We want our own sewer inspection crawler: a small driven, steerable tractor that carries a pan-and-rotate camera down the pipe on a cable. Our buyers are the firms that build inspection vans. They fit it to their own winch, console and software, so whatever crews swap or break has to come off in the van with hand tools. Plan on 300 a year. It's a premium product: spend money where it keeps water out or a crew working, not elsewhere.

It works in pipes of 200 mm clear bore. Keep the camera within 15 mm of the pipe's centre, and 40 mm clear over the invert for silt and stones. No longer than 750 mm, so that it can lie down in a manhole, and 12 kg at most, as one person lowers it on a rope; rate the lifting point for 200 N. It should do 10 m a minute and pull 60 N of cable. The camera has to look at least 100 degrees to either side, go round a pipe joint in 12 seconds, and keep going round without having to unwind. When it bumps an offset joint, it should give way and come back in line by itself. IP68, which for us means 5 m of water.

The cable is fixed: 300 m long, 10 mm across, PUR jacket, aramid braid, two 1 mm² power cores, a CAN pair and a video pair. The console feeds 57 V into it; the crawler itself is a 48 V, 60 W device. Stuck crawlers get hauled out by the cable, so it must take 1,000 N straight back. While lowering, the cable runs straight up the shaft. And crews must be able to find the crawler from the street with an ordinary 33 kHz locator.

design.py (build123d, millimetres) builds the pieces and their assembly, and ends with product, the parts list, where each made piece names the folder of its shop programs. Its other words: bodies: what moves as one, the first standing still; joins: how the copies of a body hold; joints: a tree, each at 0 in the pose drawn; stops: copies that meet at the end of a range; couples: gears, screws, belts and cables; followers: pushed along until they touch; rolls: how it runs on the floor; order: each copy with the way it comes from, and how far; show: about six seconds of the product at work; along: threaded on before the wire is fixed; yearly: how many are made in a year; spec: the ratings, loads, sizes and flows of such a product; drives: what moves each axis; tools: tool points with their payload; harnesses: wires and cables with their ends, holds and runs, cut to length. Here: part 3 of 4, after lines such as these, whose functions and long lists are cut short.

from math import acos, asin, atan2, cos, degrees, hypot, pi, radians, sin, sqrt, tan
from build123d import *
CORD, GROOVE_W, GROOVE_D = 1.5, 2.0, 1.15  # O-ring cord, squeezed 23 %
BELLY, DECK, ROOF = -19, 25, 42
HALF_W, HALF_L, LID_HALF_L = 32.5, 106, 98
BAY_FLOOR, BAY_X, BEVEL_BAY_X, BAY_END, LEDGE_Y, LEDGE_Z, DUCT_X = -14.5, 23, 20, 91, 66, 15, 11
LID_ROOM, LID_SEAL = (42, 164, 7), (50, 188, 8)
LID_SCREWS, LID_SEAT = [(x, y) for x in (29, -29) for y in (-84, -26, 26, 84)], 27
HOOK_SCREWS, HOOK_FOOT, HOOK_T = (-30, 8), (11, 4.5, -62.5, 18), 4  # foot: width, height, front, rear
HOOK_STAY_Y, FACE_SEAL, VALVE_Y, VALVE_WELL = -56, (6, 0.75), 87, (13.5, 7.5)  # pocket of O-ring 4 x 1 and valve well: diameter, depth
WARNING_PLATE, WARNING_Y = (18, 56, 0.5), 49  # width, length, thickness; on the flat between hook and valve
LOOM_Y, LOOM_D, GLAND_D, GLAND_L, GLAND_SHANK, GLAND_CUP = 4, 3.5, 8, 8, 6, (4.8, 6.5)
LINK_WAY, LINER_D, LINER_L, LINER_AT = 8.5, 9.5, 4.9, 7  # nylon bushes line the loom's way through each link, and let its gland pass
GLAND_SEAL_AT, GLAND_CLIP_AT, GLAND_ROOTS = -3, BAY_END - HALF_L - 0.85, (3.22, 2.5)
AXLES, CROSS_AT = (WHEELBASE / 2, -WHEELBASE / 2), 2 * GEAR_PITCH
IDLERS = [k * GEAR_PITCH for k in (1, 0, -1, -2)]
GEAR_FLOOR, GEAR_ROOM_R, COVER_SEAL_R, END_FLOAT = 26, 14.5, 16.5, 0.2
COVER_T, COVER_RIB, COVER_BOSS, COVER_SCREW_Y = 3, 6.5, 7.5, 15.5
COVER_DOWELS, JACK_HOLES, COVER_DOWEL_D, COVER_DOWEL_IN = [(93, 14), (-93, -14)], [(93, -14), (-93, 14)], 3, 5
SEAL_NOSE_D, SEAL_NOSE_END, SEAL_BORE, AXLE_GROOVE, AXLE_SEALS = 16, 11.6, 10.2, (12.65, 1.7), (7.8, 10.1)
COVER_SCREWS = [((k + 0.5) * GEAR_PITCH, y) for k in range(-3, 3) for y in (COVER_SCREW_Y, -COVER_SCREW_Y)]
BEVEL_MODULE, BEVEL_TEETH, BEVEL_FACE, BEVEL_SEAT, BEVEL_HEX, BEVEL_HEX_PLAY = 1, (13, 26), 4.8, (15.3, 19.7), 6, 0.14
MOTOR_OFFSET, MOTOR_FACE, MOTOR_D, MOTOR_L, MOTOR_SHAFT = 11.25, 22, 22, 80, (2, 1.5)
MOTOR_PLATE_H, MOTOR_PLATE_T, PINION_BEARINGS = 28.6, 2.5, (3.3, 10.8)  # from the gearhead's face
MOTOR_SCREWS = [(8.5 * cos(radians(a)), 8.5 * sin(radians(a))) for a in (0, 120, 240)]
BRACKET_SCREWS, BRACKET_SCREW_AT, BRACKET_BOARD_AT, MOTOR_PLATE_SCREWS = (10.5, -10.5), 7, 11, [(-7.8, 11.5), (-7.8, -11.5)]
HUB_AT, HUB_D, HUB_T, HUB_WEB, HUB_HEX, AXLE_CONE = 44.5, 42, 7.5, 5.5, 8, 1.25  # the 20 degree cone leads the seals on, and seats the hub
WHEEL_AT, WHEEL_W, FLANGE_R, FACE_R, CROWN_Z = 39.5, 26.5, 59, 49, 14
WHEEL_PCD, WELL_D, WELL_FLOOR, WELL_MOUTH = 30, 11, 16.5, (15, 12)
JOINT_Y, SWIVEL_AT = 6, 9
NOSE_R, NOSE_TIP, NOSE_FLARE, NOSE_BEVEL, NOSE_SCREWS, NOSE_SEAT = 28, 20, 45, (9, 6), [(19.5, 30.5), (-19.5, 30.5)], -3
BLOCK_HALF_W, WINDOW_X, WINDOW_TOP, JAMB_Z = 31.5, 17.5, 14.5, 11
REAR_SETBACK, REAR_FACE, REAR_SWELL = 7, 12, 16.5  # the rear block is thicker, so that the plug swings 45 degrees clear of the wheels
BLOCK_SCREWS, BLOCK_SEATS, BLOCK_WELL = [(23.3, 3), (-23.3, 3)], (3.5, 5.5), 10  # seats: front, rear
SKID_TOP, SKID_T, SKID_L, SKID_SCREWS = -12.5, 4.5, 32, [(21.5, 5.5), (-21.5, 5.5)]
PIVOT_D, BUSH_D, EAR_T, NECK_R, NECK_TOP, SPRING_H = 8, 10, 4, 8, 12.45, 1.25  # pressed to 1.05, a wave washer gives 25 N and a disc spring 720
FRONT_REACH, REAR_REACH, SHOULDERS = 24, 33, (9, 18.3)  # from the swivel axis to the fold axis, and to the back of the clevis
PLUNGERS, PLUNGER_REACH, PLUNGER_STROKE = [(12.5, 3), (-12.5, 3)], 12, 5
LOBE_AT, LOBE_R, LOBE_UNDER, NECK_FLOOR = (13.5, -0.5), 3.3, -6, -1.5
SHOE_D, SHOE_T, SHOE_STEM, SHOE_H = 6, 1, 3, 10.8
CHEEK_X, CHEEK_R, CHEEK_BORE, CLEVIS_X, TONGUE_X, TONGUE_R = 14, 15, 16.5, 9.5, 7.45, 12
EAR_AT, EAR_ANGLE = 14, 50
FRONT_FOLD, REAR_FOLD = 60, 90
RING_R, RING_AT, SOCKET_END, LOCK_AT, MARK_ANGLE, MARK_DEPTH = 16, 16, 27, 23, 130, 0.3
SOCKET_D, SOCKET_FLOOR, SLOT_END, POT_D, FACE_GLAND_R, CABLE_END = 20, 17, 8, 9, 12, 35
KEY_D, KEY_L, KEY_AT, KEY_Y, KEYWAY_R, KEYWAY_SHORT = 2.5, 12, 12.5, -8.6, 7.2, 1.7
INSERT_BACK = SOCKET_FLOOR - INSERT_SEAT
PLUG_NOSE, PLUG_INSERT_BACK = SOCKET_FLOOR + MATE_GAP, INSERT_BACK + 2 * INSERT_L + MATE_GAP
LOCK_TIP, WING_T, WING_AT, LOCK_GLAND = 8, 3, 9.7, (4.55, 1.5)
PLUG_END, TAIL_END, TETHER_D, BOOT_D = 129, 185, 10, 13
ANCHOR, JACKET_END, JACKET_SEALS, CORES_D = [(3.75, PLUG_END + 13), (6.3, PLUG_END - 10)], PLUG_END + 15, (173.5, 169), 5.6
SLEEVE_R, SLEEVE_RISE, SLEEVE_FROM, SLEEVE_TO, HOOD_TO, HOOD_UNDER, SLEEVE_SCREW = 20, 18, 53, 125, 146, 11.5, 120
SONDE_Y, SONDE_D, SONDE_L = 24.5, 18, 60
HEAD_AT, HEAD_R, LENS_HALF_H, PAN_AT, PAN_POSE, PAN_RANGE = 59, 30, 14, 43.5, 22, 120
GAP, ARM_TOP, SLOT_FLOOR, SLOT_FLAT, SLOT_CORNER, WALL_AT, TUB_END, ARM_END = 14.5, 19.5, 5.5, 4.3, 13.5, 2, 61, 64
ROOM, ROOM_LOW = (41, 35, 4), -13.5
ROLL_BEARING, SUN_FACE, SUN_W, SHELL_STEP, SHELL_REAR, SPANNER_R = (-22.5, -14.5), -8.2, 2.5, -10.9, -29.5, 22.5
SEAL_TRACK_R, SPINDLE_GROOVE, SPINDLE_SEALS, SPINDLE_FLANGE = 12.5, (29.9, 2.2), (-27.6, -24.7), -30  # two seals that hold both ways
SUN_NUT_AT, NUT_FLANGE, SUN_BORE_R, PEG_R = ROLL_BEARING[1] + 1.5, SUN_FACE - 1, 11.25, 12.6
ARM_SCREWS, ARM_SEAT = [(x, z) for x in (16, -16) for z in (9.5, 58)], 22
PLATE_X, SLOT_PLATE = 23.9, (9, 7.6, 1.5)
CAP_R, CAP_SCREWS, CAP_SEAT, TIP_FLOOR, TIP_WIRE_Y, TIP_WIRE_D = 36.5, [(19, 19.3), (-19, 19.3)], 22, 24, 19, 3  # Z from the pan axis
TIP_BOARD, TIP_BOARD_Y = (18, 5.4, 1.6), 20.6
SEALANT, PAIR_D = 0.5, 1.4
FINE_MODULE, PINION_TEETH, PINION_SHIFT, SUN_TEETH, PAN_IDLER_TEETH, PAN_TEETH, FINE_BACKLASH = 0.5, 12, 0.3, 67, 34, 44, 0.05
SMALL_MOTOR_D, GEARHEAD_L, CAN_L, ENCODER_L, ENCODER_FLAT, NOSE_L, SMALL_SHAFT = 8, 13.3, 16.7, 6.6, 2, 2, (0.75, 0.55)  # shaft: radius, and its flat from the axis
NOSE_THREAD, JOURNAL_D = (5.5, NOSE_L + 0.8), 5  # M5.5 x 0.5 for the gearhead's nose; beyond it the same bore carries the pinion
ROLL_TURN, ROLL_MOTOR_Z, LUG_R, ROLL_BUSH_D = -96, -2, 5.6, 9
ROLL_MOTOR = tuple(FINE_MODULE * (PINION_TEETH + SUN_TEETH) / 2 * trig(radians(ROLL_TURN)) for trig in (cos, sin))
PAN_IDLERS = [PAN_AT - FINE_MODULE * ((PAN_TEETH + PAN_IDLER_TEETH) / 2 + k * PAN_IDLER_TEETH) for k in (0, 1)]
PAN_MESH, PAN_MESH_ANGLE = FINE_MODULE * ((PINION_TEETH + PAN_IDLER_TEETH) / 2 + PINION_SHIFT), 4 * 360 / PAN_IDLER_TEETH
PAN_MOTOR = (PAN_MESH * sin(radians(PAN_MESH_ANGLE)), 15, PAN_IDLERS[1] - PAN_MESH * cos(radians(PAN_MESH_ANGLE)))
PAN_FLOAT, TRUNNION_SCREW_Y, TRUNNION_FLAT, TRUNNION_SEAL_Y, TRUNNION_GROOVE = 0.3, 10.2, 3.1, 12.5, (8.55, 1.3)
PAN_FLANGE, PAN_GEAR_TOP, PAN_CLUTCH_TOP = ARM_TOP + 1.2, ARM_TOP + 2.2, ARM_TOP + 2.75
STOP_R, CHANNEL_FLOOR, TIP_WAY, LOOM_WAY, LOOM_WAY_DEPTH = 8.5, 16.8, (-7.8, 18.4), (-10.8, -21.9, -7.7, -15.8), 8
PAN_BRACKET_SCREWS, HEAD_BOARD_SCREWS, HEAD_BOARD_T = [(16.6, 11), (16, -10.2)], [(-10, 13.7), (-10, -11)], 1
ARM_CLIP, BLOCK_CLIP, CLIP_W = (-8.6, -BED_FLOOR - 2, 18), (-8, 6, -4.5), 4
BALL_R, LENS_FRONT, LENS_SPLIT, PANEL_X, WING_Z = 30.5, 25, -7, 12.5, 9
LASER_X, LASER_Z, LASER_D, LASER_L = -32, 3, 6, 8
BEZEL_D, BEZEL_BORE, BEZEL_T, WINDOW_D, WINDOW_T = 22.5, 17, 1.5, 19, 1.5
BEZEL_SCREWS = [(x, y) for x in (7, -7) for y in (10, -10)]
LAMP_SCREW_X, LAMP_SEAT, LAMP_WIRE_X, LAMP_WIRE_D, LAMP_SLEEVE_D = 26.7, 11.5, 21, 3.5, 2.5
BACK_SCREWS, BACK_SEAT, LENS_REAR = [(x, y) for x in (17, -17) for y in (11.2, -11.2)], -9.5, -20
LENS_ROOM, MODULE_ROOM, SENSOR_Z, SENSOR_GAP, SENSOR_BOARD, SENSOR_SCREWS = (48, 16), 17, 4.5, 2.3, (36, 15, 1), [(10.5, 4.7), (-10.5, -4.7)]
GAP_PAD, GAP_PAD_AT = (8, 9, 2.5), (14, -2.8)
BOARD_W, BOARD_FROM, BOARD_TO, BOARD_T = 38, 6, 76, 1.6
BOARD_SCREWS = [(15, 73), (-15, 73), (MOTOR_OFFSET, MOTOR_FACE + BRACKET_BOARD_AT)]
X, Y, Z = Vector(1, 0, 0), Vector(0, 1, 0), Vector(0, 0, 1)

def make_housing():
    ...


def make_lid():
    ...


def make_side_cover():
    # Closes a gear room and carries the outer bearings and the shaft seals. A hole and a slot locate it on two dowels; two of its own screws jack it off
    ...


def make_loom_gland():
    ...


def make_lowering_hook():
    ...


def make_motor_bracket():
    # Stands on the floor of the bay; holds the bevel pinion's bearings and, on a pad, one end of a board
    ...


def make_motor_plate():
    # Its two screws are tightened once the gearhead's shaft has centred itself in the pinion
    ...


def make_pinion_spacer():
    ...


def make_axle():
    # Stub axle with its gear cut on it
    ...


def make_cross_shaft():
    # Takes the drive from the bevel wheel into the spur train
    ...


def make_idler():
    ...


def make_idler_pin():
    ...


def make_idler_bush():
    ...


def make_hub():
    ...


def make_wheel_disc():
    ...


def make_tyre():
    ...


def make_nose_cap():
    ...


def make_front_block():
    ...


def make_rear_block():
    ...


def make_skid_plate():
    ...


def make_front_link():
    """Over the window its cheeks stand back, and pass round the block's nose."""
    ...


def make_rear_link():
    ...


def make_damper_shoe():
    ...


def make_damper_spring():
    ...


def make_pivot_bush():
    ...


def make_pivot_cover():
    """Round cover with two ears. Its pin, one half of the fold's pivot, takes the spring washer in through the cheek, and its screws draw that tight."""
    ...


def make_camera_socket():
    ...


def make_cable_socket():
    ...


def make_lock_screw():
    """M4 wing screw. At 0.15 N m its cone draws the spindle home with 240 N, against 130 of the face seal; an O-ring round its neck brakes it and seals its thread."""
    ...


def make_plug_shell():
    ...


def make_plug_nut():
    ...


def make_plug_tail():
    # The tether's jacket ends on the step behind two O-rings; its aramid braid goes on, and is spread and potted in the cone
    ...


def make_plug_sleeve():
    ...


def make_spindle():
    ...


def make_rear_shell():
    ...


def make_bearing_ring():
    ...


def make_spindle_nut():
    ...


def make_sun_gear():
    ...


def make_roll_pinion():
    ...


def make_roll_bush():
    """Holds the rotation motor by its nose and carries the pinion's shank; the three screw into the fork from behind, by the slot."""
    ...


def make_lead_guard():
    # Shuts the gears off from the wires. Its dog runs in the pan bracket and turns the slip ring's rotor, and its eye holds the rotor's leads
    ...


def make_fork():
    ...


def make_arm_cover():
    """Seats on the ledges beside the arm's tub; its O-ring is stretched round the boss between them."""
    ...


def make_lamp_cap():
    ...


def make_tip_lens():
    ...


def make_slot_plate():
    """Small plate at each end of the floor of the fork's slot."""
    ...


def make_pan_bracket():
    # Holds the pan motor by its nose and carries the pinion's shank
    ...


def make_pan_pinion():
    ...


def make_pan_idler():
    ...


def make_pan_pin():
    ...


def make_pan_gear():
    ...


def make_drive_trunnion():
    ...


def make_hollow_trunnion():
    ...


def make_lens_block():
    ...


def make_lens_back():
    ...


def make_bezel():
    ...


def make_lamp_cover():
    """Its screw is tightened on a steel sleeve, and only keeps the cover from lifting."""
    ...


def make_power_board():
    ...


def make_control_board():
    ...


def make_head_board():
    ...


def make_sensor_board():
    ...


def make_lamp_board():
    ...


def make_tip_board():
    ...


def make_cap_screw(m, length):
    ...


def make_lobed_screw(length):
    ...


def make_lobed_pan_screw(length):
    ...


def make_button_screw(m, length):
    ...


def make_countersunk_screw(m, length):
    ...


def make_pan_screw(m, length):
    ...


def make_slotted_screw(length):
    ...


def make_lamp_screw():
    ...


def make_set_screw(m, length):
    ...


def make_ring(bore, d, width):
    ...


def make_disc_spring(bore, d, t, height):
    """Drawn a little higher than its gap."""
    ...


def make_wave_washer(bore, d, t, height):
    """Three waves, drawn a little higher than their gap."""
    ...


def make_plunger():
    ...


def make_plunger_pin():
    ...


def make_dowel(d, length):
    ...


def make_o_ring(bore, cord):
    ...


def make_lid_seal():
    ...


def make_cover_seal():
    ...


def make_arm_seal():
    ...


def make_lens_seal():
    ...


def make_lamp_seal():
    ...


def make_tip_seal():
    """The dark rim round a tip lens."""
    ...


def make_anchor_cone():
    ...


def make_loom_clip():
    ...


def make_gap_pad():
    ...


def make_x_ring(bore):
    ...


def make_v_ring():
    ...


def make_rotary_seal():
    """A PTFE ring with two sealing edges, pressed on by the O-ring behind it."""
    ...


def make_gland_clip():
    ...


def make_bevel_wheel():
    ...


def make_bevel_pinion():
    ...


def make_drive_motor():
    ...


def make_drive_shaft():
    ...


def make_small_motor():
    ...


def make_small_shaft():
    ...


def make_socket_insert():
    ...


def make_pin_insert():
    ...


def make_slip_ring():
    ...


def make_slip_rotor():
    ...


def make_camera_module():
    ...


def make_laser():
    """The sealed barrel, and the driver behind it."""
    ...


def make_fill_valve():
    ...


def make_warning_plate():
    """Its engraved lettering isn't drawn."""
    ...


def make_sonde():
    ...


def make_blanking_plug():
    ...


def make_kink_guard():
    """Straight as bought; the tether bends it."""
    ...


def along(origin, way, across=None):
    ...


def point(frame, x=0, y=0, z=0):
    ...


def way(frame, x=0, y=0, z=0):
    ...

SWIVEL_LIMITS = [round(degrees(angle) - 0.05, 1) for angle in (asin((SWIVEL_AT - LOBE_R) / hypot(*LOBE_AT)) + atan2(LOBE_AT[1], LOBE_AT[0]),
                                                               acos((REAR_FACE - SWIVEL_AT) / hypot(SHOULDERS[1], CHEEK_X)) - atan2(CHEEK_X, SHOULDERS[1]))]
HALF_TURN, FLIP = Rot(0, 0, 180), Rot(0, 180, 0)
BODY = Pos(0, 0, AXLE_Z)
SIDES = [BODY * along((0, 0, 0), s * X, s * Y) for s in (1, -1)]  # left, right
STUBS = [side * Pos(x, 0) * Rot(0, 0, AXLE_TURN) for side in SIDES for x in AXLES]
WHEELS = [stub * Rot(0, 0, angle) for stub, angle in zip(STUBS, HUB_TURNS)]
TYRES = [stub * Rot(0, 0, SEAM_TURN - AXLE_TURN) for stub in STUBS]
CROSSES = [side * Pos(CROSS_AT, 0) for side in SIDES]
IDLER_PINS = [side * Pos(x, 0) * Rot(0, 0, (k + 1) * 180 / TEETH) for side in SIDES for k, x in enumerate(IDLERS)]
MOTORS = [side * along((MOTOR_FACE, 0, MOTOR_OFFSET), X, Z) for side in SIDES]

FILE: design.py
BOARDS = [BODY * Pos(0, 0, LEDGE_Z), BODY * HALF_TURN * Pos(0, 0, LEDGE_Z)]  # power, control
ENDS = [BODY * along((0, s * HALF_L, 0), s * Y, -s * X) for s in (-1, 1)]  # front, rear
BLOCKS = [ENDS[0], ENDS[1] * Pos(0, 0, REAR_SETBACK)]
SWIVELS = [block * Pos(0, 0, SWIVEL_AT) for block in BLOCKS]
FOLDS = [swivel * Pos(0, JOINT_Y, reach) for swivel, reach in zip(SWIVELS, (FRONT_REACH, REAR_REACH))]
CHEEKS = [fold * Rot(EAR_ANGLE, 0, 0) * along((s * CHEEK_X, 0, 0), -s * X, Z) for fold in FOLDS for s in (1, -1)]
UNDER_BROW = along((0, WINDOW_TOP, 0), -Y)
DAMPERS = [SWIVELS[0] * along((s * LOBE_AT[0], SKID_TOP, LOBE_AT[1]), Y) for s in (1, -1)]
GLANDS = [end * Pos(0, LOOM_Y) for end in ENDS]
LINERS = [SWIVELS[k] * Pos(0, LOOM_Y, z) for k, z in ((0, LINER_AT), (1, LINER_AT), (1, LINER_AT + REAR_REACH - FRONT_REACH))]
PLUG = FOLDS[1]
IN_SOCKET, IN_PLUG = Pos(0, 0, INSERT_BACK), Pos(0, 0, PLUG_INSERT_BACK) * FLIP
SOCKET_INSERTS, PIN_INSERTS = [FOLDS[0] * IN_SOCKET, PLUG * IN_PLUG], [FOLDS[0] * IN_PLUG, PLUG * IN_SOCKET]  # the live side has the sockets
HEAD = FOLDS[0] * Pos(0, 0, HEAD_AT)
ARMS = [HEAD, HEAD * HALF_TURN]  # upper, lower
TIPS = [arm * Pos(0, 0, PAN_AT) for arm in ARMS]
PAN_SEATS = [tip * along((0, 0, 0), Y, Z) for tip in TIPS]
PAN_PINS = [HEAD * along((0, ARM_TOP, z), Y, Z) * Rot(0, 0, (k + 1) * 180 / PAN_IDLER_TEETH) for k, z in enumerate(PAN_IDLERS)]
SMALL_MOTORS = [HEAD * along((*ROLL_MOTOR, ROLL_MOTOR_Z), -Z, -Vector(ROLL_MOTOR)), HEAD * along(PAN_MOTOR, Y, Z) * Rot(0, 0, -PAN_MESH_ANGLE)]  # roll, pan
SLIP_RING = HEAD * Pos(0, 0, SUN_FACE - 13)
LENS = TIPS[0] * Rot(0, -PAN_POSE, 0)
BANKS = [LENS, LENS * HALF_TURN]
TRUNNIONS = [bank * along((0, 0, 0), Y, Z) for bank in BANKS]

if __name__ == "__main__":
    def placed(piece, frames, *offsets):
        return [frame * offset * piece for frame in frames for offset in offsets or [Pos()]]

    def at(z):
        return Pos(0, 0, z)

    assembly = Compound(children=[
        BODY * make_housing(),  # Housing-1
        BODY * make_lid(),  # Lid-1
        BODY * at(DECK - GROOVE_D / 2) * make_lid_seal(),  # Lid seal-1
        *placed(make_cap_screw(3, 8), [BODY], *[Pos(*p, LID_SEAT) for p in LID_SCREWS]),  # Lid screw
        BODY * at(ROOF) * make_lowering_hook(),  # Lowering hook-1
        *placed(make_countersunk_screw(4, 10), [BODY], *[Pos(0, y, ROOF + HOOK_FOOT[1]) for y in HOOK_SCREWS]),  # Hook screw
        BODY * Pos(0, HOOK_STAY_Y, DECK + LID_ROOM[2]) * FLIP * make_cap_screw(3, 14),  # Hook stay screw-1
        BODY * Pos(0, HOOK_STAY_Y, ROOF - FACE_SEAL[1] / 2) * make_o_ring(4, 1),  # Hook O-ring-1
        BODY * Pos(0, VALVE_Y, ROOF - VALVE_WELL[1]) * make_fill_valve(),  # Fill valve-1
        BODY * Pos(0, WARNING_Y, ROOF) * make_warning_plate(),  # Warning plate-1
        *placed(make_side_cover(), SIDES, at(HALF_W)),  # Side cover
        *placed(make_cover_seal(), SIDES, at(HALF_W - GROOVE_D / 2)),  # Cover seal
        *placed(make_button_screw(3, 8), SIDES, *[Pos(*p, HALF_W + COVER_T) for p in COVER_SCREWS]),  # Cover screw
        BOARDS[0] * make_power_board(),  # Power board-1
        BOARDS[1] * make_control_board(),  # Control board-1
        *placed(make_button_screw(2.5, 6), BOARDS, *[Pos(*p, BOARD_T) for p in BOARD_SCREWS]),  # Board screw
        *placed(make_dowel(COVER_DOWEL_D, 8), SIDES, *[Pos(*p, HALF_W - COVER_DOWEL_IN) for p in COVER_DOWELS]),  # Cover dowel
        *placed(make_loom_gland(), GLANDS),  # Loom gland
        *placed(make_o_ring(6.3, 1), GLANDS, at(GLAND_SEAL_AT)),  # Gland O-ring
        *placed(make_gland_clip(), GLANDS, at(GLAND_CLIP_AT + 0.1) * Rot(0, 0, -90)),  # Gland clip
        *placed(make_ring(LOOM_D, GLAND_CUP[0] - 0.04, GLAND_CUP[1]), GLANDS, at(-GLAND_CUP[1])),  # Gland potting
        *placed(make_ring(LOOM_D, POT_D - 0.04, INSERT_BACK - SLOT_END), FOLDS, at(SLOT_END)),  # Socket potting

        *placed(make_motor_bracket(), MOTORS),  # Motor bracket
        *placed(make_countersunk_screw(3, 8), SIDES, *[Pos(MOTOR_FACE + BRACKET_SCREW_AT, y, GEAR_FLOOR) for y in BRACKET_SCREWS]),  # Bracket screw
        *placed(make_drive_motor(), MOTORS),  # Drive motor
        *placed(make_drive_shaft(), MOTORS),  # Drive motor shaft
        *placed(make_motor_plate(), MOTORS),  # Motor plate
        *placed(make_slotted_screw(6), MOTORS, *[Pos(*p, MOTOR_PLATE_T - 0.1) for p in MOTOR_SCREWS]),  # Motor screw
        *placed(make_cap_screw(3, 8), MOTORS, *[Pos(*p) * FLIP for p in MOTOR_PLATE_SCREWS]),  # Motor plate screw
        *placed(make_ring(10, 12.9, 5), MOTORS, *map(at, PINION_BEARINGS)),  # Pinion bearing inner
        *placed(make_ring(13, 19, 5), MOTORS, *map(at, PINION_BEARINGS)),  # Pinion bearing outer
        *placed(make_pinion_spacer(), MOTORS),  # Pinion spacer
        *placed(make_bevel_pinion(), MOTORS, at(CROSS_AT - MOTOR_FACE) * FLIP),  # Bevel pinion
        *placed(make_bevel_wheel(), CROSSES, at(MOTOR_OFFSET)),  # Bevel wheel
        *placed(make_ring(3.2, 7, 0.5), CROSSES, at(BEVEL_SEAT[0] - 0.5)),  # Bevel washer
        *placed(make_button_screw(3, 6), CROSSES, at(BEVEL_SEAT[0] - 0.5) * FLIP),  # Bevel screw
        *placed(make_cross_shaft(), CROSSES, at(GEAR_FLOOR)),  # Cross shaft
        *placed(make_ring(8, 10.6, 5), CROSSES, at(GEAR_FLOOR - 5), at(HALF_W)),  # Cross bearing inner
        *placed(make_ring(10.7, 16, 5), CROSSES, at(GEAR_FLOOR - 5), at(HALF_W)),  # Cross bearing outer
        *placed(make_idler_pin(), IDLER_PINS, at(GEAR_FLOOR)),  # Idler pin
        *placed(make_idler_bush(), IDLER_PINS, at(GEAR_FLOOR + 1.1)),  # Idler bush
        *placed(make_idler(), IDLER_PINS, at(GEAR_FLOOR + 0.5)),  # Idler
        *placed(make_axle(), STUBS, at(GEAR_FLOOR)),  # Axle
        *placed(make_ring(10, 13.8, 6), STUBS, at(GEAR_FLOOR - 6), at(HALF_W)),  # Axle bearing inner
        *placed(make_ring(13.9, 22, 6), STUBS, at(GEAR_FLOOR - 6), at(HALF_W)),  # Axle bearing outer
        *placed(make_x_ring(10), STUBS, *[at(HALF_W + z) for z in AXLE_SEALS]),  # Axle seal
        *placed(make_v_ring(), STUBS, at(HALF_W + COVER_BOSS)),  # Axle V-ring
        *placed(make_hub(), WHEELS, at(HUB_AT)),  # Hub
        *placed(make_dowel(5, 12), WHEELS, *[Pos(0, s * WHEEL_PCD / 2, HUB_AT) for s in (1, -1)]),  # Drive pin
        *placed(make_ring(5.3, 10, 1), WHEELS, at(HUB_AT + HUB_WEB)),  # Hub washer
        *placed(make_cap_screw(5, 10), WHEELS, at(HUB_AT + HUB_WEB + 1)),  # Hub screw
        *placed(make_wheel_disc(), WHEELS, at(WHEEL_AT)),  # Wheel disc
        *placed(make_tyre(), TYRES, at(WHEEL_AT)),  # Tyre
        *placed(make_button_screw(6, 10), WHEELS, *[Pos(s * WHEEL_PCD / 2, 0, WHEEL_AT + WELL_FLOOR) for s in (1, -1)]),  # Wheel screw

        *placed(make_nose_cap(), ENDS),  # Nose cap
        *placed(make_lobed_screw(14), ENDS, *[Pos(*p, NOSE_SEAT) for p in NOSE_SCREWS]),  # Nose screw
        BLOCKS[0] * make_front_block(),  # Front block-1
        BLOCKS[1] * make_rear_block(),  # Rear block-1
        *placed(make_lobed_pan_screw(12), ENDS[:1], *[Pos(*p, BLOCK_SEATS[0]) for p in BLOCK_SCREWS]),  # Front block screw
        *placed(make_lobed_screw(14), ENDS[1:], *[Pos(*p, BLOCK_SEATS[1]) for p in BLOCK_SCREWS]),  # Block screw
        *placed(make_skid_plate(), BLOCKS),  # Skid plate
        *placed(make_countersunk_screw(4, 10), BLOCKS, *[along((x, SKID_TOP - SKID_T, z), -Y) for x, z in SKID_SCREWS]),  # Skid screw
        *placed(make_dowel(PIVOT_D, 16), SWIVELS, along((0, DECK, 0), -Y)),  # Upper swivel pin
        *placed(make_dowel(PIVOT_D, 10), SWIVELS, along((0, SKID_TOP - SKID_T, 0), Y)),  # Lower swivel pin
        *placed(make_plunger(), ENDS[:1], *[Pos(*p) for p in PLUNGERS]),  # Plunger
        *placed(make_plunger_pin(), ENDS[:1], *[Pos(*p) for p in PLUNGERS]),  # Plunger pin
        SWIVELS[0] * make_front_link(),  # Front link-1
        *placed(make_damper_shoe(), DAMPERS),  # Damper shoe
        *placed(make_damper_spring(), DAMPERS, at(SHOE_T)),  # Damper spring
        SWIVELS[1] * make_rear_link(),  # Rear link-1
        *placed(make_ring(LINK_WAY, LINER_D - 0.05, LINER_L), LINERS),  # Loom bush
        *placed(make_pivot_bush(), SWIVELS, along((0, NECK_TOP + 1, 0), -Y), along((0, SKID_TOP, 0), Y)),  # Pivot bush
        *placed(make_pivot_bush(), CHEEKS, at(CHEEK_X - TONGUE_X - 1)),  # Pivot bush
        *placed(make_wave_washer(8.2, 14, 0.2, SPRING_H), [SWIVELS[0] * UNDER_BROW, *[cheek * at(CHEEK_X - CLEVIS_X) for cheek in CHEEKS[:2]]]),  # Wave washer
        *placed(make_disc_spring(8.2, 16, 0.9, SPRING_H), [*[cheek * at(CHEEK_X - CLEVIS_X) for cheek in CHEEKS[2:]], SWIVELS[1] * UNDER_BROW]),  # Spring washer
        *placed(make_pivot_cover(), CHEEKS),  # Pivot cover
        *placed(make_countersunk_screw(2.5, 6), CHEEKS, *[Pos(s * EAR_AT, 0, -1.8) * FLIP for s in (1, -1)]),  # Pivot screw
        FOLDS[0] * make_camera_socket(),  # Camera socket-1
        FOLDS[0] * along((-LOCK_TIP, 0, LOCK_AT), -X, Y + Z) * make_lock_screw(),  # Lock screw-1
        FOLDS[0] * along((LOCK_GLAND[1] - 0.55 - RING_R, 0, LOCK_AT), X) * make_o_ring(2.8, 1),  # Lock O-ring-1
        PLUG * make_cable_socket(),  # Cable socket-1
        *placed(make_dowel(KEY_D, KEY_L), FOLDS, Pos(0, KEY_Y, KEY_AT)),  # Key pin
        *placed(make_socket_insert(), SOCKET_INSERTS),  # Socket insert
        *placed(make_pin_insert(), PIN_INSERTS),  # Pin insert

        PLUG * make_plug_shell(),  # Plug shell-1
        PLUG * at(CABLE_END - GROOVE_D / 2) * make_o_ring(19.5, CORD),  # Plug O-ring-1
        PLUG * make_plug_nut(),  # Plug nut-1
        PLUG * make_plug_tail(),  # Plug tail-1
        PLUG * make_anchor_cone(),  # Anchor cone-1
        *placed(make_o_ring(TETHER_D, CORD), [PLUG], *map(at, JACKET_SEALS)),  # Jacket O-ring
        PLUG * at(PLUG_END - 1) * make_o_ring(14.5, CORD),  # Tail O-ring-1
        PLUG * make_kink_guard(),  # Kink guard-1
        PLUG * make_plug_sleeve(),  # Plug sleeve-1
        *placed(make_set_screw(5, 10), [PLUG], *[along((s * SLEEVE_R, 0, SLEEVE_SCREW), s * X) for s in (1, -1)]),  # Sleeve screw
        PLUG * Pos(0, SONDE_Y, HOOD_TO - 6 - SONDE_L) * make_sonde(),  # Sonde-1
        PLUG * Pos(0, SONDE_Y, HOOD_TO) * make_blanking_plug(),  # Blanking plug-1

        HEAD * make_spindle(),  # Spindle-1
        FOLDS[0] * at(SOCKET_END - GROOVE_D / 2) * make_o_ring(19.5, CORD),  # Spindle O-ring-1
        HEAD * make_rear_shell(),  # Rear shell-1
        *placed(make_rotary_seal(), [HEAD], *map(at, SPINDLE_SEALS)),  # Spindle seal
        HEAD * at(ROLL_BEARING[0]) * make_ring(20, 28.4, 8),  # Roll bearing inner-1
        HEAD * at(ROLL_BEARING[0]) * make_ring(28.5, 36, 8),  # Roll bearing outer-1
        HEAD * make_bearing_ring(),  # Bearing ring-1
        HEAD * at(ROLL_BEARING[1]) * make_ring(20.1, 28, SUN_NUT_AT - ROLL_BEARING[1]),  # Roll clutch washer-1
        HEAD * at(SUN_NUT_AT) * make_wave_washer(22.8, 27.6, 0.6, 2.5),  # Roll clutch spring-1
        HEAD * Rot(0, 0, ROLL_TURN) * make_sun_gear(),  # Sun gear-1
        HEAD * make_spindle_nut(),  # Spindle nut-1
        SLIP_RING * make_slip_ring(),  # Slip ring-1
        SLIP_RING * make_slip_rotor(),  # Slip ring rotor-1
        HEAD * make_lead_guard(),  # Lead guard-1
        HEAD * make_fork(),  # Fork-1
        HEAD * Pos(*ROLL_MOTOR) * make_roll_bush(),  # Roll bush-1
        HEAD * at(-1.3) * make_o_ring(52, CORD),  # Shell O-ring-1
        *placed(make_small_motor(), SMALL_MOTORS),  # Head motor
        *placed(make_small_shaft(), SMALL_MOTORS, Rot(0, 0, 180 / PINION_TEETH)),  # Head motor shaft
        SMALL_MOTORS[0] * Rot(0, 0, 180 / PINION_TEETH) * make_roll_pinion(),  # Roll pinion-1
        SMALL_MOTORS[1] * Rot(0, 0, 180 / PINION_TEETH) * make_pan_pinion(),  # Pan pinion-1
        HEAD * make_pan_bracket(),  # Pan bracket-1
        *placed(make_cap_screw(2, 8), [HEAD], *[Pos(*p, ROOM[2] - 5) * FLIP for p in PAN_BRACKET_SCREWS]),  # Pan bracket screw
        *placed(make_pan_idler(), PAN_PINS),  # Pan idler
        *placed(make_pan_pin(), PAN_PINS),  # Pan pin
        TRUNNIONS[0] * make_drive_trunnion(),  # Drive trunnion-1
        PAN_SEATS[0] * make_pan_gear(),  # Pan gear-1
        TRUNNIONS[0] * at(PAN_GEAR_TOP) * make_disc_spring(6.2, 12.5, 0.35, 0.7),  # Pan clutch spring-1
        TRUNNIONS[0] * at(PAN_CLUTCH_TOP) * make_ring(3.2, 9, 0.8),  # Pan clutch washer-1
        TRUNNIONS[0] * at(PAN_CLUTCH_TOP + 0.8) * make_button_screw(3, 5),  # Pan clutch screw-1
        TRUNNIONS[1] * make_hollow_trunnion(),  # Hollow trunnion-1
        *placed(make_o_ring(6.8, 1), TRUNNIONS, at(TRUNNION_SEAL_Y)),  # Trunnion O-ring
        *placed(make_set_screw(2, 3), BANKS, Pos(0, TRUNNION_SCREW_Y, -TRUNNION_FLAT - 3) * FLIP),  # Trunnion screw
        TRUNNIONS[1] * at(7.5) * make_ring(3.8, 4.55, 13),  # Trunnion liner-1
        *placed(make_loom_clip(), [HEAD * Pos(*ARM_CLIP), LENS * along(BLOCK_CLIP, X, Y)]),  # Loom clip
        *placed(make_ring(8, 9.2, 2.5), TRUNNIONS, at(ARM_TOP - 2.5)),  # Pan bearing inner
        *placed(make_ring(9.3, 12, 2.5), PAN_SEATS, at(ARM_TOP - 2.5)),  # Pan bearing outer
        *placed(make_o_ring(7.8, 1), PAN_SEATS, at(ARM_TOP - 3.5)),  # Pan O-ring
        PAN_SEATS[0] * Pos(STOP_R, 0, LENS_HALF_H - 1) * make_dowel(2, 6),  # Stop pin-1
        HEAD * at(-HEAD_BOARD_T) * make_head_board(),  # Head board-1
        *placed(make_pan_screw(2, 4), [HEAD], *[Pos(*p, -HEAD_BOARD_T) * FLIP for p in HEAD_BOARD_SCREWS]),  # Head board screw
        *placed(make_arm_cover(), ARMS),  # Arm cover
        *placed(make_arm_seal(), ARMS),  # Arm seal
        *placed(make_cap_screw(2, 6), ARMS, *[along((x, ARM_SEAT, z), Y) for x, z in ARM_SCREWS]),  # Arm screw
        *placed(make_slot_plate(), ARMS, Pos(PLATE_X, 0, SLOT_FLOOR)),  # Slot plate
        *placed(make_slotted_screw(4), ARMS, Pos(PLATE_X, 0, SLOT_FLOOR + SLOT_PLATE[2])),  # Plate screw
        *placed(make_o_ring(4, 1), ARMS, Pos(0, TIP_WIRE_Y, ARM_END - FACE_SEAL[1] / 2)),  # Tip O-ring
        *placed(make_lamp_cap(), TIPS),  # Lamp cap
        *placed(make_cap_screw(2, 4), TIPS, *[Pos(*p, CAP_SEAT) for p in CAP_SCREWS]),  # Cap screw
        *placed(make_tip_board(), TIPS, Pos(0, TIP_BOARD_Y, TIP_FLOOR)),  # Tip board
        *placed(make_tip_lens(), TIPS),  # Tip lens
        *placed(make_tip_seal(), TIPS),  # Tip seal
        *placed(make_ring(PAIR_D, TIP_WIRE_D - 0.04, 2), ARMS, Pos(0, TIP_WIRE_Y, ARM_END)),  # Tip potting

        LENS * make_lens_block(),  # Lens block-1
        LENS * make_lens_seal(),  # Lens seal-1
        LENS * make_lens_back(),  # Lens back-1
        LENS * at(LENS_REAR) * FLIP * make_fill_valve(),  # Fill valve-2
        *placed(make_cap_screw(2, 6), [LENS], *[Pos(*p, BACK_SEAT) * FLIP for p in BACK_SCREWS]),  # Back screw
        LENS * at(SENSOR_Z) * FLIP * make_sensor_board(),  # Sensor board-1
        LENS * Pos(*GAP_PAD_AT, SENSOR_Z + SENSOR_GAP / 2) * make_gap_pad(),  # Gap pad-1
        *placed(make_pan_screw(2, 4), [LENS], *[Pos(*p, SENSOR_Z - SENSOR_BOARD[2]) * FLIP for p in SENSOR_SCREWS]),  # Sensor screw
        LENS * at(SENSOR_Z) * make_camera_module(),  # Camera module-1
        LENS * Pos(LASER_X, 0, LASER_Z) * make_laser(),  # Laser-1
        LENS * at(LENS_FRONT - WINDOW_T - 0.375) * make_o_ring(16, 1),  # Window O-ring-1
        LENS * at(LENS_FRONT - WINDOW_T) * make_ring(0, WINDOW_D, WINDOW_T),  # Window-1
        LENS * at(LENS_FRONT) * make_bezel(),  # Bezel-1
        *placed(make_slotted_screw(5), [LENS], *[Pos(*p, LENS_FRONT + BEZEL_T) * Rot(0, 0, 55) for p in BEZEL_SCREWS]),  # Bezel screw
        *placed(make_lamp_board(), BANKS, at(WING_Z)),  # Lamp board
        *placed(make_ring(PAIR_D, LAMP_WIRE_D - 0.04, WING_Z - SENSOR_Z - SENSOR_GAP), BANKS, Pos(LAMP_WIRE_X, 0, SENSOR_Z + SENSOR_GAP)),  # Bank potting
        *placed(make_lamp_seal(), BANKS),  # Lamp seal
        *placed(make_lamp_cover(), BANKS),  # Lamp cover
        *placed(make_ring(1.7, LAMP_SLEEVE_D, LAMP_SEAT - WING_Z), BANKS, Pos(LAMP_SCREW_X, 0, WING_Z)),  # Lamp sleeve
        *placed(make_lamp_screw(), BANKS, Pos(LAMP_SCREW_X, 0, LAMP_SEAT) * Rot(0, 0, 70)),  # Lamp screw
    ])


# ---------------------------------------------------------------- the product
def made(material, finish, *names, **more):
    return {name: {"folder": name.lower().replace(" ", "_"), "material": material, "finish": finish, **more} for name in names}


def bought(what, *names, **more):
    return {name: {"bought": what, **more} for name in names}


def thread(male, d, pitch, start, end):
    return {"male": male, "d": d, "pitch": pitch, "from": list(start), "to": list(end)}


def axial(male, d, pitch, z0, z1):
    return thread(male, d, pitch, (0, 0, z0), (0, 0, z1))


def batch(name, size, k=1):
    """The k-th run of `size` copies of a piece."""
    return [f"{name}-{i}" for i in range((k - 1) * size + 1, k * size + 1)]


def each(k, *names):
    return [f"{name}-{k}" for name in names]


def bearing(name, k):
    return each(k, f"{name} bearing outer", f"{name} bearing inner")


def put(copies, frame=None, direction=None, travel=30):
    step = {"put": [copies] if isinstance(copies, str) else copies}
    return {**step, "from": way(frame, *direction), "travel": travel} if frame else step


def thread_in(copies, frame, *moves):
    return {**put(copies), "path": [way(frame, *move) for move in moves]}


def poured(copies):
    return {**put(copies), "in_place": "poured"}


def group(name, *steps):
    return {"group": name, "steps": list(steps)}


BRASS, ALU, STAINLESS = "brass C360", "aluminium 6061-T6", "stainless steel 316"
PLATED, ANODISED, DARK = "chrome", "aluminium", "blackened steel"
GEARMOTOR = "DC gear motor, planetary, 22 mm 24 V 20 W 111:1 with Hall encoder"
SMALL_GEARMOTOR = "DC gear motor, planetary, 8 mm 6 V 0.5 W 256:1 with Hall encoder"
SPRING_PLUNGER = "sealed spring plunger M6, stroke 5, 20 to 35 N"
SLIP_CAPSULE = "capsule slip ring 12.5 mm, 6 ways, 2 A"
WINDOW_SEALANT = "neutral-cure silicone adhesive sealant for polycarbonate, with 0.5 mm spacer beads"

pieces = {
    **made(BRASS, PLATED, "Housing", "Lid", "Side cover", "Nose cap", "Front block", "Rear block"),
    **made(STAINLESS, "stainless steel", "Lowering hook", "Hub", "Skid plate", "Loom gland", "Pan pin", "Drive trunnion", "Hollow trunnion"),
    **made("stainless steel 303", "stainless steel", "Roll pinion", "Pan pinion"),
    **made(STAINLESS, DARK, "Front link", "Rear link", "Pivot cover"),
    **made("stainless steel 420", "stainless steel", "Axle"),
    **made("alloy steel 42CrMo4", "steel", "Cross shaft", "Idler", "Idler pin"),
    **made("phosphor bronze", "bronze", "Idler bush", "Pivot bush", "Damper shoe", "Pan gear"),
    **made("stainless steel 304", "stainless steel", "Damper spring"),
    **made("phosphor bronze", "bronze", "Roll bush", threads=[axial(True, ROLL_BUSH_D, 0.5, ROLL_MOTOR_Z, -5.2)]),
    **made(BRASS, "brass", "Sun gear", "Pan idler", "Pan bracket", "Pinion spacer"),
    **made(ALU, ANODISED, "Motor bracket", "Wheel disc", "Arm cover", "Lens block", "Lens back"),
    **made("rubber NBR", "#2b2b2d rubber", "Tyre"),
    **made(STAINLESS, "stainless steel", "Camera socket", threads=[thread(False, 4, 0.7, (LOCK_GLAND[1] - RING_R, 0, LOCK_AT), (-SOCKET_D / 2, 0, LOCK_AT))]),
    **made(STAINLESS, "stainless steel", "Lock screw", threads=[axial(True, 4, 0.7, 2.2, 6.5)]),
    **made(STAINLESS, "stainless steel", "Cable socket", threads=[axial(True, 28, 1.5, 26, 35)]),
    **made(BRASS, PLATED, "Plug nut", threads=[axial(False, 28, 1.5, 25, 35)]),
    **made(STAINLESS, "stainless steel", "Plug shell", threads=[axial(False, 16, 1, PLUG_END - 2, PLUG_END - 12)]),
    **made(STAINLESS, "stainless steel", "Plug tail", threads=[axial(True, 16, 1, PLUG_END - 10, PLUG_END - 2)]),
    **made("acetal (POM)", "#55565a plastic", "Plug sleeve"),
    **made(STAINLESS, "stainless steel", "Spindle", threads=[axial(True, 20, 0.5, SUN_FACE, -11.2)]),
    **made("stainless steel 303", "stainless steel", "Spindle nut", threads=[axial(False, 20, 0.5, -11.4, SUN_FACE)]),
    **made(BRASS, "brass", "Bearing ring", threads=[axial(True, 38, 0.5, ROLL_BEARING[1], -11.2)]),
    **made(ALU, ANODISED, "Rear shell", threads=[axial(False, 53, 0.5, -2.3, -6.2), axial(False, 38, 0.5, SHELL_STEP, -14.3)]),
    **made(ALU, ANODISED, "Fork", threads=[axial(True, 53, 0.5, -6, -2.5), thread(False, ROLL_BUSH_D, 0.5, (*ROLL_MOTOR, -6), (*ROLL_MOTOR, -1.2))]),
    **made(ALU, "polished aluminium", "Lamp cap"),
    **made("aluminium 5052-H32", ANODISED, "Motor plate", "Slot plate", "Bezel"),
    **made("PC", "clear", "Tip lens", "Lamp cover"),
    **made("PA12", "white plastic", "Lead guard"),
    **made("FR4", "green plastic", "Power board", "Control board", "Head board", "Sensor board"),
    **made("FR4", "white plastic", "Lamp board", "Tip board"),
    **bought("hexalobular socket cap screw ISO 14579 M5 x 14", "Nose screw", "Block screw", finish="stainless steel", material=STAINLESS, threads=[axial(True, 5, 0.8, 0, -14)]),
    **bought("hexalobular socket pan head screw ISO 14583 M5 x 12", "Front block screw", finish="stainless steel", material=STAINLESS, threads=[axial(True, 5, 0.8, 0, -12)]),
    **bought("ISO4762 M5x10", "Hub screw", finish="stainless steel"),
    **bought("ISO4762 M3x14", "Hook stay screw", finish="stainless steel"),
    **bought("ISO4762 M3x8", "Lid screw", "Motor plate screw", finish="stainless steel"),
    **bought("ISO4762 M2x8", "Pan bracket screw", finish="stainless steel"),
    **bought("ISO4762 M2x6", "Arm screw", "Back screw", finish="stainless steel"),
    **bought("ISO4762 M2x4", "Cap screw", finish="stainless steel"),
    **bought("ISO7380 M6x10", "Wheel screw", finish="stainless steel"),
    **bought("ISO7380 M3x8", "Cover screw", finish="stainless steel"),
    **bought("ISO7380 M3x6", "Bevel screw"),
    **bought("ISO7380 M3x5", "Pan clutch screw"),
    **bought("ISO7380 M2.5x6", "Board screw"),
    **bought("ISO10642 M4x10", "Hook screw", "Skid screw", finish="stainless steel"),
    **bought("ISO10642 M3x8", "Bracket screw"),
    **bought("ISO10642 M2.5x6", "Pivot screw", finish="stainless steel"),
    **bought("ISO7045 M2x4", "Head board screw", "Sensor screw"),
    **bought("slotted pan head screw ISO 1580 M1.6 x 5", "Lamp screw", finish="stainless steel", material=STAINLESS, threads=[axial(True, 1.6, 0.35, 0, -5)]),
    **bought("spacer sleeve 2.5 x 1.7 x 2.5", "Lamp sleeve", finish="stainless steel", material=STAINLESS),
    **bought("ISO4026 M2x3", "Trunnion screw"),
    **bought("ISO4026 M5x10", "Sleeve screw", finish="stainless steel"),
    **bought("slotted countersunk screw DIN 963 M2 x 6", "Motor screw", finish="stainless steel", material=STAINLESS, threads=[axial(True, 2, 0.4, -0.9, -6)]),
    **bought("slotted countersunk screw DIN 963 M2 x 5", "Bezel screw", finish="stainless steel", material=STAINLESS, threads=[axial(True, 2, 0.4, -0.9, -5)]),

    **bought("slotted countersunk screw DIN 963 M2 x 4", "Plate screw", finish="stainless steel", material=STAINLESS, threads=[axial(True, 2, 0.4, -0.9, -4)]),
    **bought("ISO7089 M5", "Hub washer", finish="stainless steel"),
    **bought("ISO7089 M3", "Bevel washer"),
    **bought("large washer ISO 7093 M3, 9 x 3.2 x 0.8", "Pan clutch washer", finish="stainless steel", material=STAINLESS),
    **bought("shim washer DIN 988 20 x 28 x 1.5", "Roll clutch washer", finish="steel", material="spring steel"),
    **bought("disc spring washer DIN 2093 C12.5, 12.5 x 6.2 x 0.35", "Pan clutch spring", finish="steel", material="spring steel", flexible=True),
    **bought("nested wave spring washer 27.6 x 22.8, two turns of 0.3, 110 N at 2.3", "Roll clutch spring", finish="steel", material="spring steel", flexible=True),
    **bought("disc spring washer DIN 2093 A16, 16 x 8.2 x 0.9", "Spring washer", finish="stainless steel", material="stainless spring steel 301", flexible=True),
    **bought("wave spring washer 14 x 8.2 x 0.2", "Wave washer", finish="stainless steel", material="stainless spring steel 301", flexible=True),
    **bought(SPRING_PLUNGER, "Plunger", finish=DARK, material=STAINLESS, threads=[axial(True, 6, 1, 0, -PLUNGER_REACH)]),
    **bought(SPRING_PLUNGER, "Plunger pin", finish="stainless steel", material="stainless steel 420"),
    **bought("ISO2338 8x16", "Upper swivel pin", finish="stainless steel"),
    **bought("ISO2338 8x10", "Lower swivel pin", finish="stainless steel"),
    **bought("ISO2338 5x12", "Drive pin", finish="stainless steel"),
    **bought("ISO2338 3x8", "Cover dowel", finish="stainless steel"),
    **bought("ISO2338 2.5x12", "Key pin", finish="stainless steel"),
    **bought("DIN6799 5", "Gland clip", finish="stainless steel"),
    **bought("ISO2338 2x6", "Stop pin", finish="stainless steel"),
    **bought("BEARING 6900", "Axle bearing inner", "Axle bearing outer"),
    **bought("BEARING 6800", "Pinion bearing inner", "Pinion bearing outer"),
    **bought("BEARING 688", "Cross bearing inner", "Cross bearing outer"),
    **bought("crossed roller bearing CRBH 208, 20 x 36 x 8", "Roll bearing inner", "Roll bearing outer", finish="steel", material="bearing steel 100Cr6", grams=20),
    **bought("miniature ball bearing MR128, 8 x 12 x 2.5", "Pan bearing inner", "Pan bearing outer", finish="steel", material="bearing steel 100Cr6", grams=0.4),
    **bought("ORING 52x1.5", "Shell O-ring"),
    **bought("ORING 19.5x1.5", "Plug O-ring", "Spindle O-ring"),
    **bought("ORING 16x1", "Window O-ring"),
    **bought("ORING 14.5x1.5", "Tail O-ring"),
    **bought("ORING 10x1.5", "Jacket O-ring"),
    **bought("ORING 7.8x1", "Pan O-ring"),
    **bought("ORING 6.8x1", "Trunnion O-ring"),
    **bought("ORING 6.3x1", "Gland O-ring"),
    **bought("ORING 4x1", "Hook O-ring", "Tip O-ring"),
    **bought("ORING 2.8x1", "Lock O-ring"),
    **bought("O-ring 46 x 1 NBR", "Arm seal", finish="black rubber", material="rubber NBR"),
    **bought("O-ring 41 x 1 NBR", "Lens seal", finish="black rubber", material="rubber NBR"),
    **bought("O-ring 145 x 1.5 NBR", "Lid seal", finish="black rubber", material="rubber NBR"),
    **bought("O-ring 138 x 1.5 NBR", "Cover seal", finish="black rubber", material="rubber NBR"),
    **bought("X-ring rotary seal 10 x 1.5 NBR 80, 10 bar either way", "Axle seal", finish="black rubber", material="rubber NBR"),
    **bought("V-ring seal VA-16 NBR", "Axle V-ring", finish="black rubber", material="rubber NBR"),
    **bought("double-acting rotary seal 25 x 29.9 x 2.2, PTFE on an FKM O-ring", "Spindle seal", finish="black rubber", material="rubber FKM"),
    **bought("polyurethane potting resin", "Gland potting", "Socket potting", "Bank potting", "Tip potting", finish="black plastic", material="resin"),
    **bought("epoxy potting resin", "Anchor cone", finish="#b08a3c plastic", material="resin"),
    **bought(f"grey {WINDOW_SEALANT}", "Lamp seal", finish="#9a98a6 rubber", material="silicone"),
    **bought(f"black {WINDOW_SEALANT}", "Tip seal", finish="#26262c rubber", material="silicone"),
    **bought("thermal gap pad 8 x 9 x 2.5, 5 W/mK", "Gap pad", finish="grey rubber", material="silicone"),
    **bought("adhesive cable clip for 2.3 mm", "Loom clip", finish="white plastic", material="PA6"),
    **bought("nylon cable bush 4.6 x 3.8 x 13", "Trunnion liner", finish="white plastic", material="PA6"),
    **bought("nylon cable bush 9.5 x 8.5 x 4.9", "Loom bush", finish="black plastic", material="PA6"),
    **bought("anti-kink sleeve for 10 mm cable", "Kink guard", finish="#9a9a9c plastic", material="TPU"),
    # Stock bevel gears, whose bores and hubs their supplier reworks
    **bought("bevel gear m1 z26, hardened, hexagon bore 6", "Bevel wheel", finish="steel", material="case-hardening steel 16MnCr5"),
    **bought("bevel pinion m1 z13, hardened, hub ground to 10, D bore 4", "Bevel pinion", finish="steel", material="case-hardening steel 16MnCr5"),
    **bought(GEARMOTOR, "Drive motor", finish="steel", grams=170, threads=[thread(False, 2, 0.4, (*p, 0), (*p, -5)) for p in MOTOR_SCREWS]),
    **bought(GEARMOTOR, "Drive motor shaft", finish="steel", grams=3),
    **bought(SMALL_GEARMOTOR, "Head motor", finish="steel", grams=9, threads=[axial(True, NOSE_THREAD[0], 0.5, 0, NOSE_L)]),
    **bought(SMALL_GEARMOTOR, "Head motor shaft", finish="steel", grams=0.12),
    **bought(SLIP_CAPSULE, "Slip ring", finish="black plastic", grams=4),
    **bought(SLIP_CAPSULE, "Slip ring rotor", finish="black plastic", grams=1),
    **bought("sealed contact insert, 6 sockets, 60 V 5 A", "Socket insert", finish="black plastic", material="PBT-GF30", grams=2),
    **bought("sealed contact insert, 6 pins, 60 V 5 A", "Pin insert", finish="black plastic", material="PBT-GF30", grams=2),
    **bought("camera module 1/2.8 inch CMOS with 4 mm f/4 lens, focus and zoom set over I2C, 5 V 0.6 W", "Camera module", finish="black plastic", grams=6),
    **bought("laser module 650 nm 1 mW 5 V, 6 mm, sealed", "Laser", finish="#15121f plastic", grams=1),
    **bought("sapphire window 19 x 1.5", "Window", finish="clear", material="glass", grams=1.7),
    **bought("air fill valve M5 with seal and cap", "Fill valve", finish=PLATED, material=BRASS, threads=[axial(True, 5, 0.8, 0, -6)]),
    **bought("self-contained locating sonde 33 kHz, 18 x 60", "Sonde", finish="red plastic", grams=40),
    **bought("steel plate 56 x 18 x 0.5, engraved: WARNING: NOT EXPLOSION-PROOF. Only for sewers ventilated and measured free of explosive gas. Keep the meter running; if it alarms, cut the supply.",
             "Warning plate", finish="stainless steel", material=STAINLESS),
    **bought("blanking plug M20 x 1.5 with seal", "Blanking plug", finish="#55565a plastic", material="PA6", threads=[axial(True, 20, 1.5, 0, -6)]),
}

SIDE_NAMES, END_NAMES = ("left", "right"), ("camera", "cable")
WHEEL_NAMES = ("left rear wheel", "left front wheel", "right front wheel", "right rear wheel")
JOINT_BLOCKS, LINKS, SOCKETS = ("Front block-1", "Rear block-1"), ("Front link-1", "Rear link-1"), ("Camera socket-1", "Cable socket-1")
bodies, joints, joins, couples, stops, followers = {"tractor": ["Housing-1"]}, [], [], [], [], []


def hinge(name, on, moves, copies, frame, axis=Z, **more):
    bodies[moves] = copies
    joints.append({"name": name, "type": "hinge", "on": on, "moves": moves, "at": point(frame), "axis": way(frame, *axis), **more})


def mesh(follows, drive, ratio, *between):
    couples.append({"follows": follows, "drive": drive, "ratio": ratio, "between": list(between)})


def join(how, host, *copies):
    joins.extend([copy, host, how] for copy in copies)


# Outer bearing rings are pressed in; inner rings slide on against shoulders.
for k, (name, frame) in enumerate(zip(WHEEL_NAMES, STUBS), 1):
    rings = batch("Axle bearing inner", 2, k)
    hinge(name, "tractor", name, [*each(k, "Axle", "Hub", "Hub washer", "Hub screw", "Wheel disc", "Tyre"), *rings, *batch("Drive pin", 2, k), *batch("Wheel screw", 2, k)], frame * Pos(0, 0, HALF_W))
    join("press", f"Hub-{k}", *batch("Drive pin", 2, k))
    join("press", "Housing-1", f"Axle bearing outer-{2 * k - 1}")
    join("press", f"Side cover-{(k + 1) // 2}", f"Axle bearing outer-{2 * k}", f"Axle V-ring-{k}")
    join("overmould", f"Wheel disc-{k}", f"Tyre-{k}")

for k, side in enumerate(SIDE_NAMES, 1):
    cross, rings = f"{side} cross shaft", batch("Cross bearing inner", 2, k)
    hinge(cross, "tractor", cross, [*each(k, "Cross shaft", "Bevel wheel", "Bevel washer", "Bevel screw"), *rings], CROSSES[k - 1] * Pos(0, 0, GEAR_FLOOR))
    hinge(f"{side} motor", "tractor", f"{side} motor", [*each(k, "Drive motor shaft", "Bevel pinion"), *batch("Pinion bearing inner", 2, k)], MOTORS[k - 1])
    mesh(cross, WHEEL_NAMES[2 * k - 2], -1, f"Cross shaft-{k}", f"Axle-{2 * k - 1}")
    mesh(f"{side} motor", cross, BEVEL_TEETH[1] / BEVEL_TEETH[0], *each(k, "Bevel pinion", "Bevel wheel"))
    driver, driver_copy = cross, f"Cross shaft-{k}"
    for n in range(1, len(IDLERS) + 1):
        i, idler = (k - 1) * len(IDLERS) + n, f"{side} idler {n}"
        hinge(idler, "tractor", idler, each(i, "Idler", "Idler bush"), IDLER_PINS[i - 1] * Pos(0, 0, GEAR_FLOOR + 3))
        mesh(idler, driver, -1, f"Idler-{i}", driver_copy)
        join("press", f"Idler-{i}", f"Idler bush-{i}")
        join("press", "Housing-1", f"Idler pin-{i}")
        driver, driver_copy = idler, f"Idler-{i}"
    mesh(WHEEL_NAMES[2 * k - 1], driver, -1, f"Axle-{2 * k}", driver_copy)
    join("press", "Housing-1", f"Cross bearing outer-{2 * k - 1}", *batch("Cover dowel", 2, k))
    join("press", f"Side cover-{k}", f"Cross bearing outer-{2 * k}")
    join("press", f"Motor bracket-{k}", *batch("Pinion bearing outer", 2, k))
    join("glue", f"Bevel pinion-{k}", *batch("Pinion bearing inner", 2, k))  # retaining compound

FOLD_WASHERS = (["Wave washer-2", "Wave washer-3"], ["Spring washer-1", "Spring washer-2"])
SWIVEL_WASHERS, FIXED_INSERTS, SWIVEL_STOPS = ("Wave washer-1", "Spring washer-3"), ("Socket insert-1", "Pin insert-2"), ("Housing-1", "Rear block-1")
LINK_DAMPERS = (batch("Damper spring", 2) + batch("Damper shoe", 2), [])
LINK_LINERS = (["Loom bush-1"], ["Loom bush-2", "Loom bush-3"])
CARRIED = (each(1, "Lock screw", "Lock O-ring", "Spindle", "Spindle O-ring", "Roll bearing inner", "Roll clutch washer", "Roll clutch spring", "Sun gear", "Spindle nut", "Slip ring"),
           [*each(1, "Plug shell", "Plug O-ring", "Plug nut", "Plug tail", "Anchor cone", "Tail O-ring", "Kink guard", "Plug sleeve", "Sonde", "Blanking plug"), *batch("Jacket O-ring", 2), *batch("Sleeve screw", 2)])
# The camera gives way sideways and comes back into line: two plungers centre its swivel with 20 N x 12.5 mm = 0.25 N m against 0.13 of friction,
# of which two sprung shoes on the skid plate give 2 x 0.2 x 7 N x 13.5 mm = 0.04, and damp its wagging as the crawler steers.
# Knocked upward, it sinks back onto its stop: its weight gives 0.2 N m at full fold, against 2 x 0.18 x 25 N x 5.5 mm = 0.05 from the wave washers.
# Disc springs hold the cable's fold and swivel where they are set, with 2 x 0.18 x 720 N x 5.5 mm = 1.4 N m against the plug's 0.5.
HOLDS = (({}, {}), ({"holds_by": ["Spring washer-3", "Pivot bush-3"]}, {"holds_by": ["Spring washer-2", "Pivot bush-8"]}))
for k, p in enumerate(PLUNGERS, 1):
    bodies[f"plunger {k}"] = [f"Plunger pin-{k}"]
    joints.append({"name": f"plunger {k}", "type": "slide", "on": "tractor", "moves": f"plunger {k}", "at": point(ENDS[0], *p), "axis": way(ENDS[0], *Z), "range": [-PLUNGER_STROKE, 0]})
    stops += [{"joint": f"plunger {k}", "at": end, "between": each(k, "Plunger pin", "Plunger")} for end in (-PLUNGER_STROKE, 0)]
    followers.append({"joint": f"plunger {k}", "between": [f"Plunger pin-{k}", LINKS[0]], "toward": 1})
for k, (end, link_copy, socket, limit, fold) in enumerate(zip(END_NAMES, LINKS, SOCKETS, SWIVEL_LIMITS, (FRONT_FOLD, REAR_FOLD)), 1):
    hinge(f"{end} swivel", "tractor", f"{end} link", [link_copy, *LINK_LINERS[k - 1], *LINK_DAMPERS[k - 1], *batch("Pivot bush", 2, k), *batch("Pivot cover", 2, k), *FOLD_WASHERS[k - 1], *batch("Pivot screw", 4, k)],
          SWIVELS[k - 1], Y, range=[-limit, limit], **HOLDS[k - 1][0])
    hinge(f"{end} fold", f"{end} link", f"{end} socket", [socket, *batch("Pivot bush", 2, k + 2), *each(k, "Key pin", "Socket potting", "Socket insert", "Pin insert"), *CARRIED[k - 1]],
          FOLDS[k - 1], -X, range=[0, fold], **HOLDS[k - 1][1])
    stops += [{"joint": f"{end} swivel", "at": angle, "between": [link_copy, SWIVEL_STOPS[k - 1]]} for angle in (-limit, limit)]
    stops += [{"joint": f"{end} fold", "at": angle, "between": [socket, link_copy]} for angle in (0, fold)]
    join("press", link_copy, *batch("Pivot bush", 2, k))
    join("glue", link_copy, *LINK_LINERS[k - 1])
    join("press", socket, *batch("Pivot bush", 2, k + 2))
    join("press", JOINT_BLOCKS[k - 1], f"Upper swivel pin-{k}")
    join("press", f"Skid plate-{k}", f"Lower swivel pin-{k}")
    join("press", socket, f"Key pin-{k}")
    join("glue", f"Loom gland-{k}", f"Gland potting-{k}")
    join("snap", f"Loom gland-{k}", f"Gland clip-{k}")
    join("glue", socket, FIXED_INSERTS[k - 1], f"Socket potting-{k}")
    join("glue", f"Lamp cap-{k}", *each(k, "Tip board", "Tip potting", "Tip seal"))
    join("glue", f"Tip seal-{k}", f"Tip lens-{k}")
    join("glue", "Lens block-1", *each(k, "Lamp board", "Bank potting", "Lamp seal"))
    join("glue", f"Lamp seal-{k}", f"Lamp cover-{k}")
    join("glue", f"Lamp cover-{k}", f"Lamp sleeve-{k}")  # set in the same sealant

PAN_CLUTCH = each(1, "Pan gear", "Pan clutch spring", "Pan clutch washer", "Pan clutch screw")
hinge("camera rotation", "camera socket", "fork",
      [*each(1, "Fork", "Rear shell", "Roll bearing outer", "Bearing ring", "Slip ring rotor", "Lead guard", "Shell O-ring", "Roll bush", "Loom clip", "Pan bracket", "Stop pin", "Head board"), *batch("Arm screw", 8), *batch("Cap screw", 4),
       *[copy for k in (1, 2) for copy in each(k, "Spindle seal", "Head motor", "Pan bracket screw", "Pan pin", "Pan bearing outer", "Pan O-ring", "Head board screw",
                                               "Arm cover", "Arm seal", "Slot plate", "Plate screw", "Tip O-ring", "Lamp cap", "Tip board", "Tip potting", "Tip seal", "Tip lens")]], HEAD * Pos(0, 0, ROLL_BEARING[1]))
hinge("camera pan", "fork", "lens block",
      [*each(1, "Lens block", "Lens seal", "Lens back", "Sensor board", "Camera module", "Laser", "Window O-ring", "Window", "Bezel", "Drive trunnion", "Hollow trunnion", "Trunnion liner", "Gap pad"), *PAN_CLUTCH, *batch("Back screw", 4), *batch("Bezel screw", 4),
       *each(2, "Fill valve", "Loom clip"), *[copy for k in (1, 2) for copy in each(k, "Pan bearing inner", "Trunnion O-ring", "Trunnion screw", "Sensor screw", "Lamp board", "Bank potting", "Lamp seal", "Lamp cover", "Lamp sleeve", "Lamp screw")]],
      TIPS[0], Y, range=[PAN_POSE - PAN_RANGE, PAN_POSE + PAN_RANGE])
hinge("rotation motor", "fork", "rotation motor", ["Head motor shaft-1", "Roll pinion-1"], SMALL_MOTORS[0])
hinge("pan motor", "fork", "pan motor", ["Head motor shaft-2", "Pan pinion-1"], SMALL_MOTORS[1])
for k, frame in enumerate(PAN_PINS, 1):
    hinge(f"pan idler {k}", "fork", f"pan idler {k}", [f"Pan idler-{k}"], frame * Pos(0, 0, 1))
mesh("rotation motor", "camera rotation", -SUN_TEETH / PINION_TEETH, "Roll pinion-1", "Sun gear-1")
mesh("pan idler 1", "camera pan", -PAN_TEETH / PAN_IDLER_TEETH, "Pan idler-1", "Pan gear-1")
mesh("pan idler 2", "pan idler 1", -1, "Pan idler-2", "Pan idler-1")
mesh("pan motor", "pan idler 2", -PAN_IDLER_TEETH / PINION_TEETH, "Pan pinion-1", "Pan idler-2")
join("glue", "Plug shell-1", "Socket insert-2")
join("glue", "Plug tail-1", "Kink guard-1", "Anchor cone-1")
join("glue", "Spindle-1", "Pin insert-1", "Slip ring-1")
join("glue", "Slip ring rotor-1", "Lead guard-1")
join("press", "Fork-1", *batch("Pan bearing outer", 2))
join("glue", "Fork-1", "Roll bush-1", "Loom clip-1")
join("glue", "Hollow trunnion-1", "Trunnion liner-1")
join("glue", "Fork-1", "Stop pin-1", *batch("Pan pin", 2))  # retaining compound, which also seals their holes
join("glue", "Head motor shaft-1", "Roll pinion-1")
join("glue", "Head motor shaft-2", "Pan pinion-1")
join("glue", "Lens block-1", "Laser-1", "Gap pad-1", "Loom clip-2")
join("solder", "Sensor board-1", "Camera module-1")
join("glue", "Lid-1", "Warning plate-1")

# ---- Order of assembly
# All threads but those of lock screw, plug nut, rear shell, blanking plug and the lamp screws, which lie in polycarbonate, get medium threadlocker, which is no join
order = [put("Housing-1")]
for k, (name, side, motor) in enumerate(zip(SIDE_NAMES, SIDES, MOTORS), 1):
    axles, idlers = (2 * k - 1, 2 * k), range(4 * k - 3, 4 * k + 1)
    order += [
        put(batch("Idler pin", 4, k), side, Z), put(batch("Cover dowel", 2, k), side, Z),
        *[put(bearing("Axle", 2 * i - 1), side, Z) for i in axles], put(bearing("Cross", 2 * k - 1), side, Z), put(f"Cross shaft-{k}", side, Z),
        *[thread_in(copy, side, -10 * Z, 50 * Y) for copy in each(k, "Bevel wheel", "Bevel washer", "Bevel screw")]]
for k, (name, side, motor) in enumerate(zip(SIDE_NAMES, SIDES, MOTORS), 1):
    axles, idlers = (2 * k - 1, 2 * k), range(4 * k - 3, 4 * k + 1)
    order += [
        group(f"{name} pinion", put(f"Motor bracket-{k}"), *[put(copies, motor, Z) for copies in (bearing("Pinion", 2 * k - 1), f"Pinion spacer-{k}", bearing("Pinion", 2 * k), f"Bevel pinion-{k}")]),
        group(f"{name} gearmotor", put(each(k, "Drive motor", "Drive motor shaft")), *[put(copies, motor, Z) for copies in (f"Motor plate-{k}", batch("Motor screw", 3, k), f"@{name} pinion")],
              put(batch("Motor plate screw", 2, k), motor, -Z, 90)),
        thread_in(f"@{name} gearmotor", side, -6 * X, 50 * Y), put(batch("Bracket screw", 2, k), side, Z),
        *[step for i in idlers for step in (group(f"idler {i}", put(f"Idler-{i}"), put(f"Idler bush-{i}", side, -Z)), put(f"@idler {i}", side, Z))],
        put(batch("Axle", 2, k), side, Z),
        group(f"{name} cover", put(f"Side cover-{k}"), *[put(bearing("Axle", 2 * i), side, -Z) for i in axles], put(bearing("Cross", 2 * k), side, -Z),
              *[put(f"Axle seal-{2 * i - n}", side, out) for i in axles for n, out in ((1, -Z), (0, Z))]),
        # The housing lies on its side, with the O-ring greased into its groove.
        *[put(copies, side, Z) for copies in (f"Cover seal-{k}", f"@{name} cover", batch("Cover screw", len(COVER_SCREWS), k), batch("Axle V-ring", 2, k))]]
order.append(put(batch("Plunger", 2) + batch("Plunger pin", 2), ENDS[0], Z))
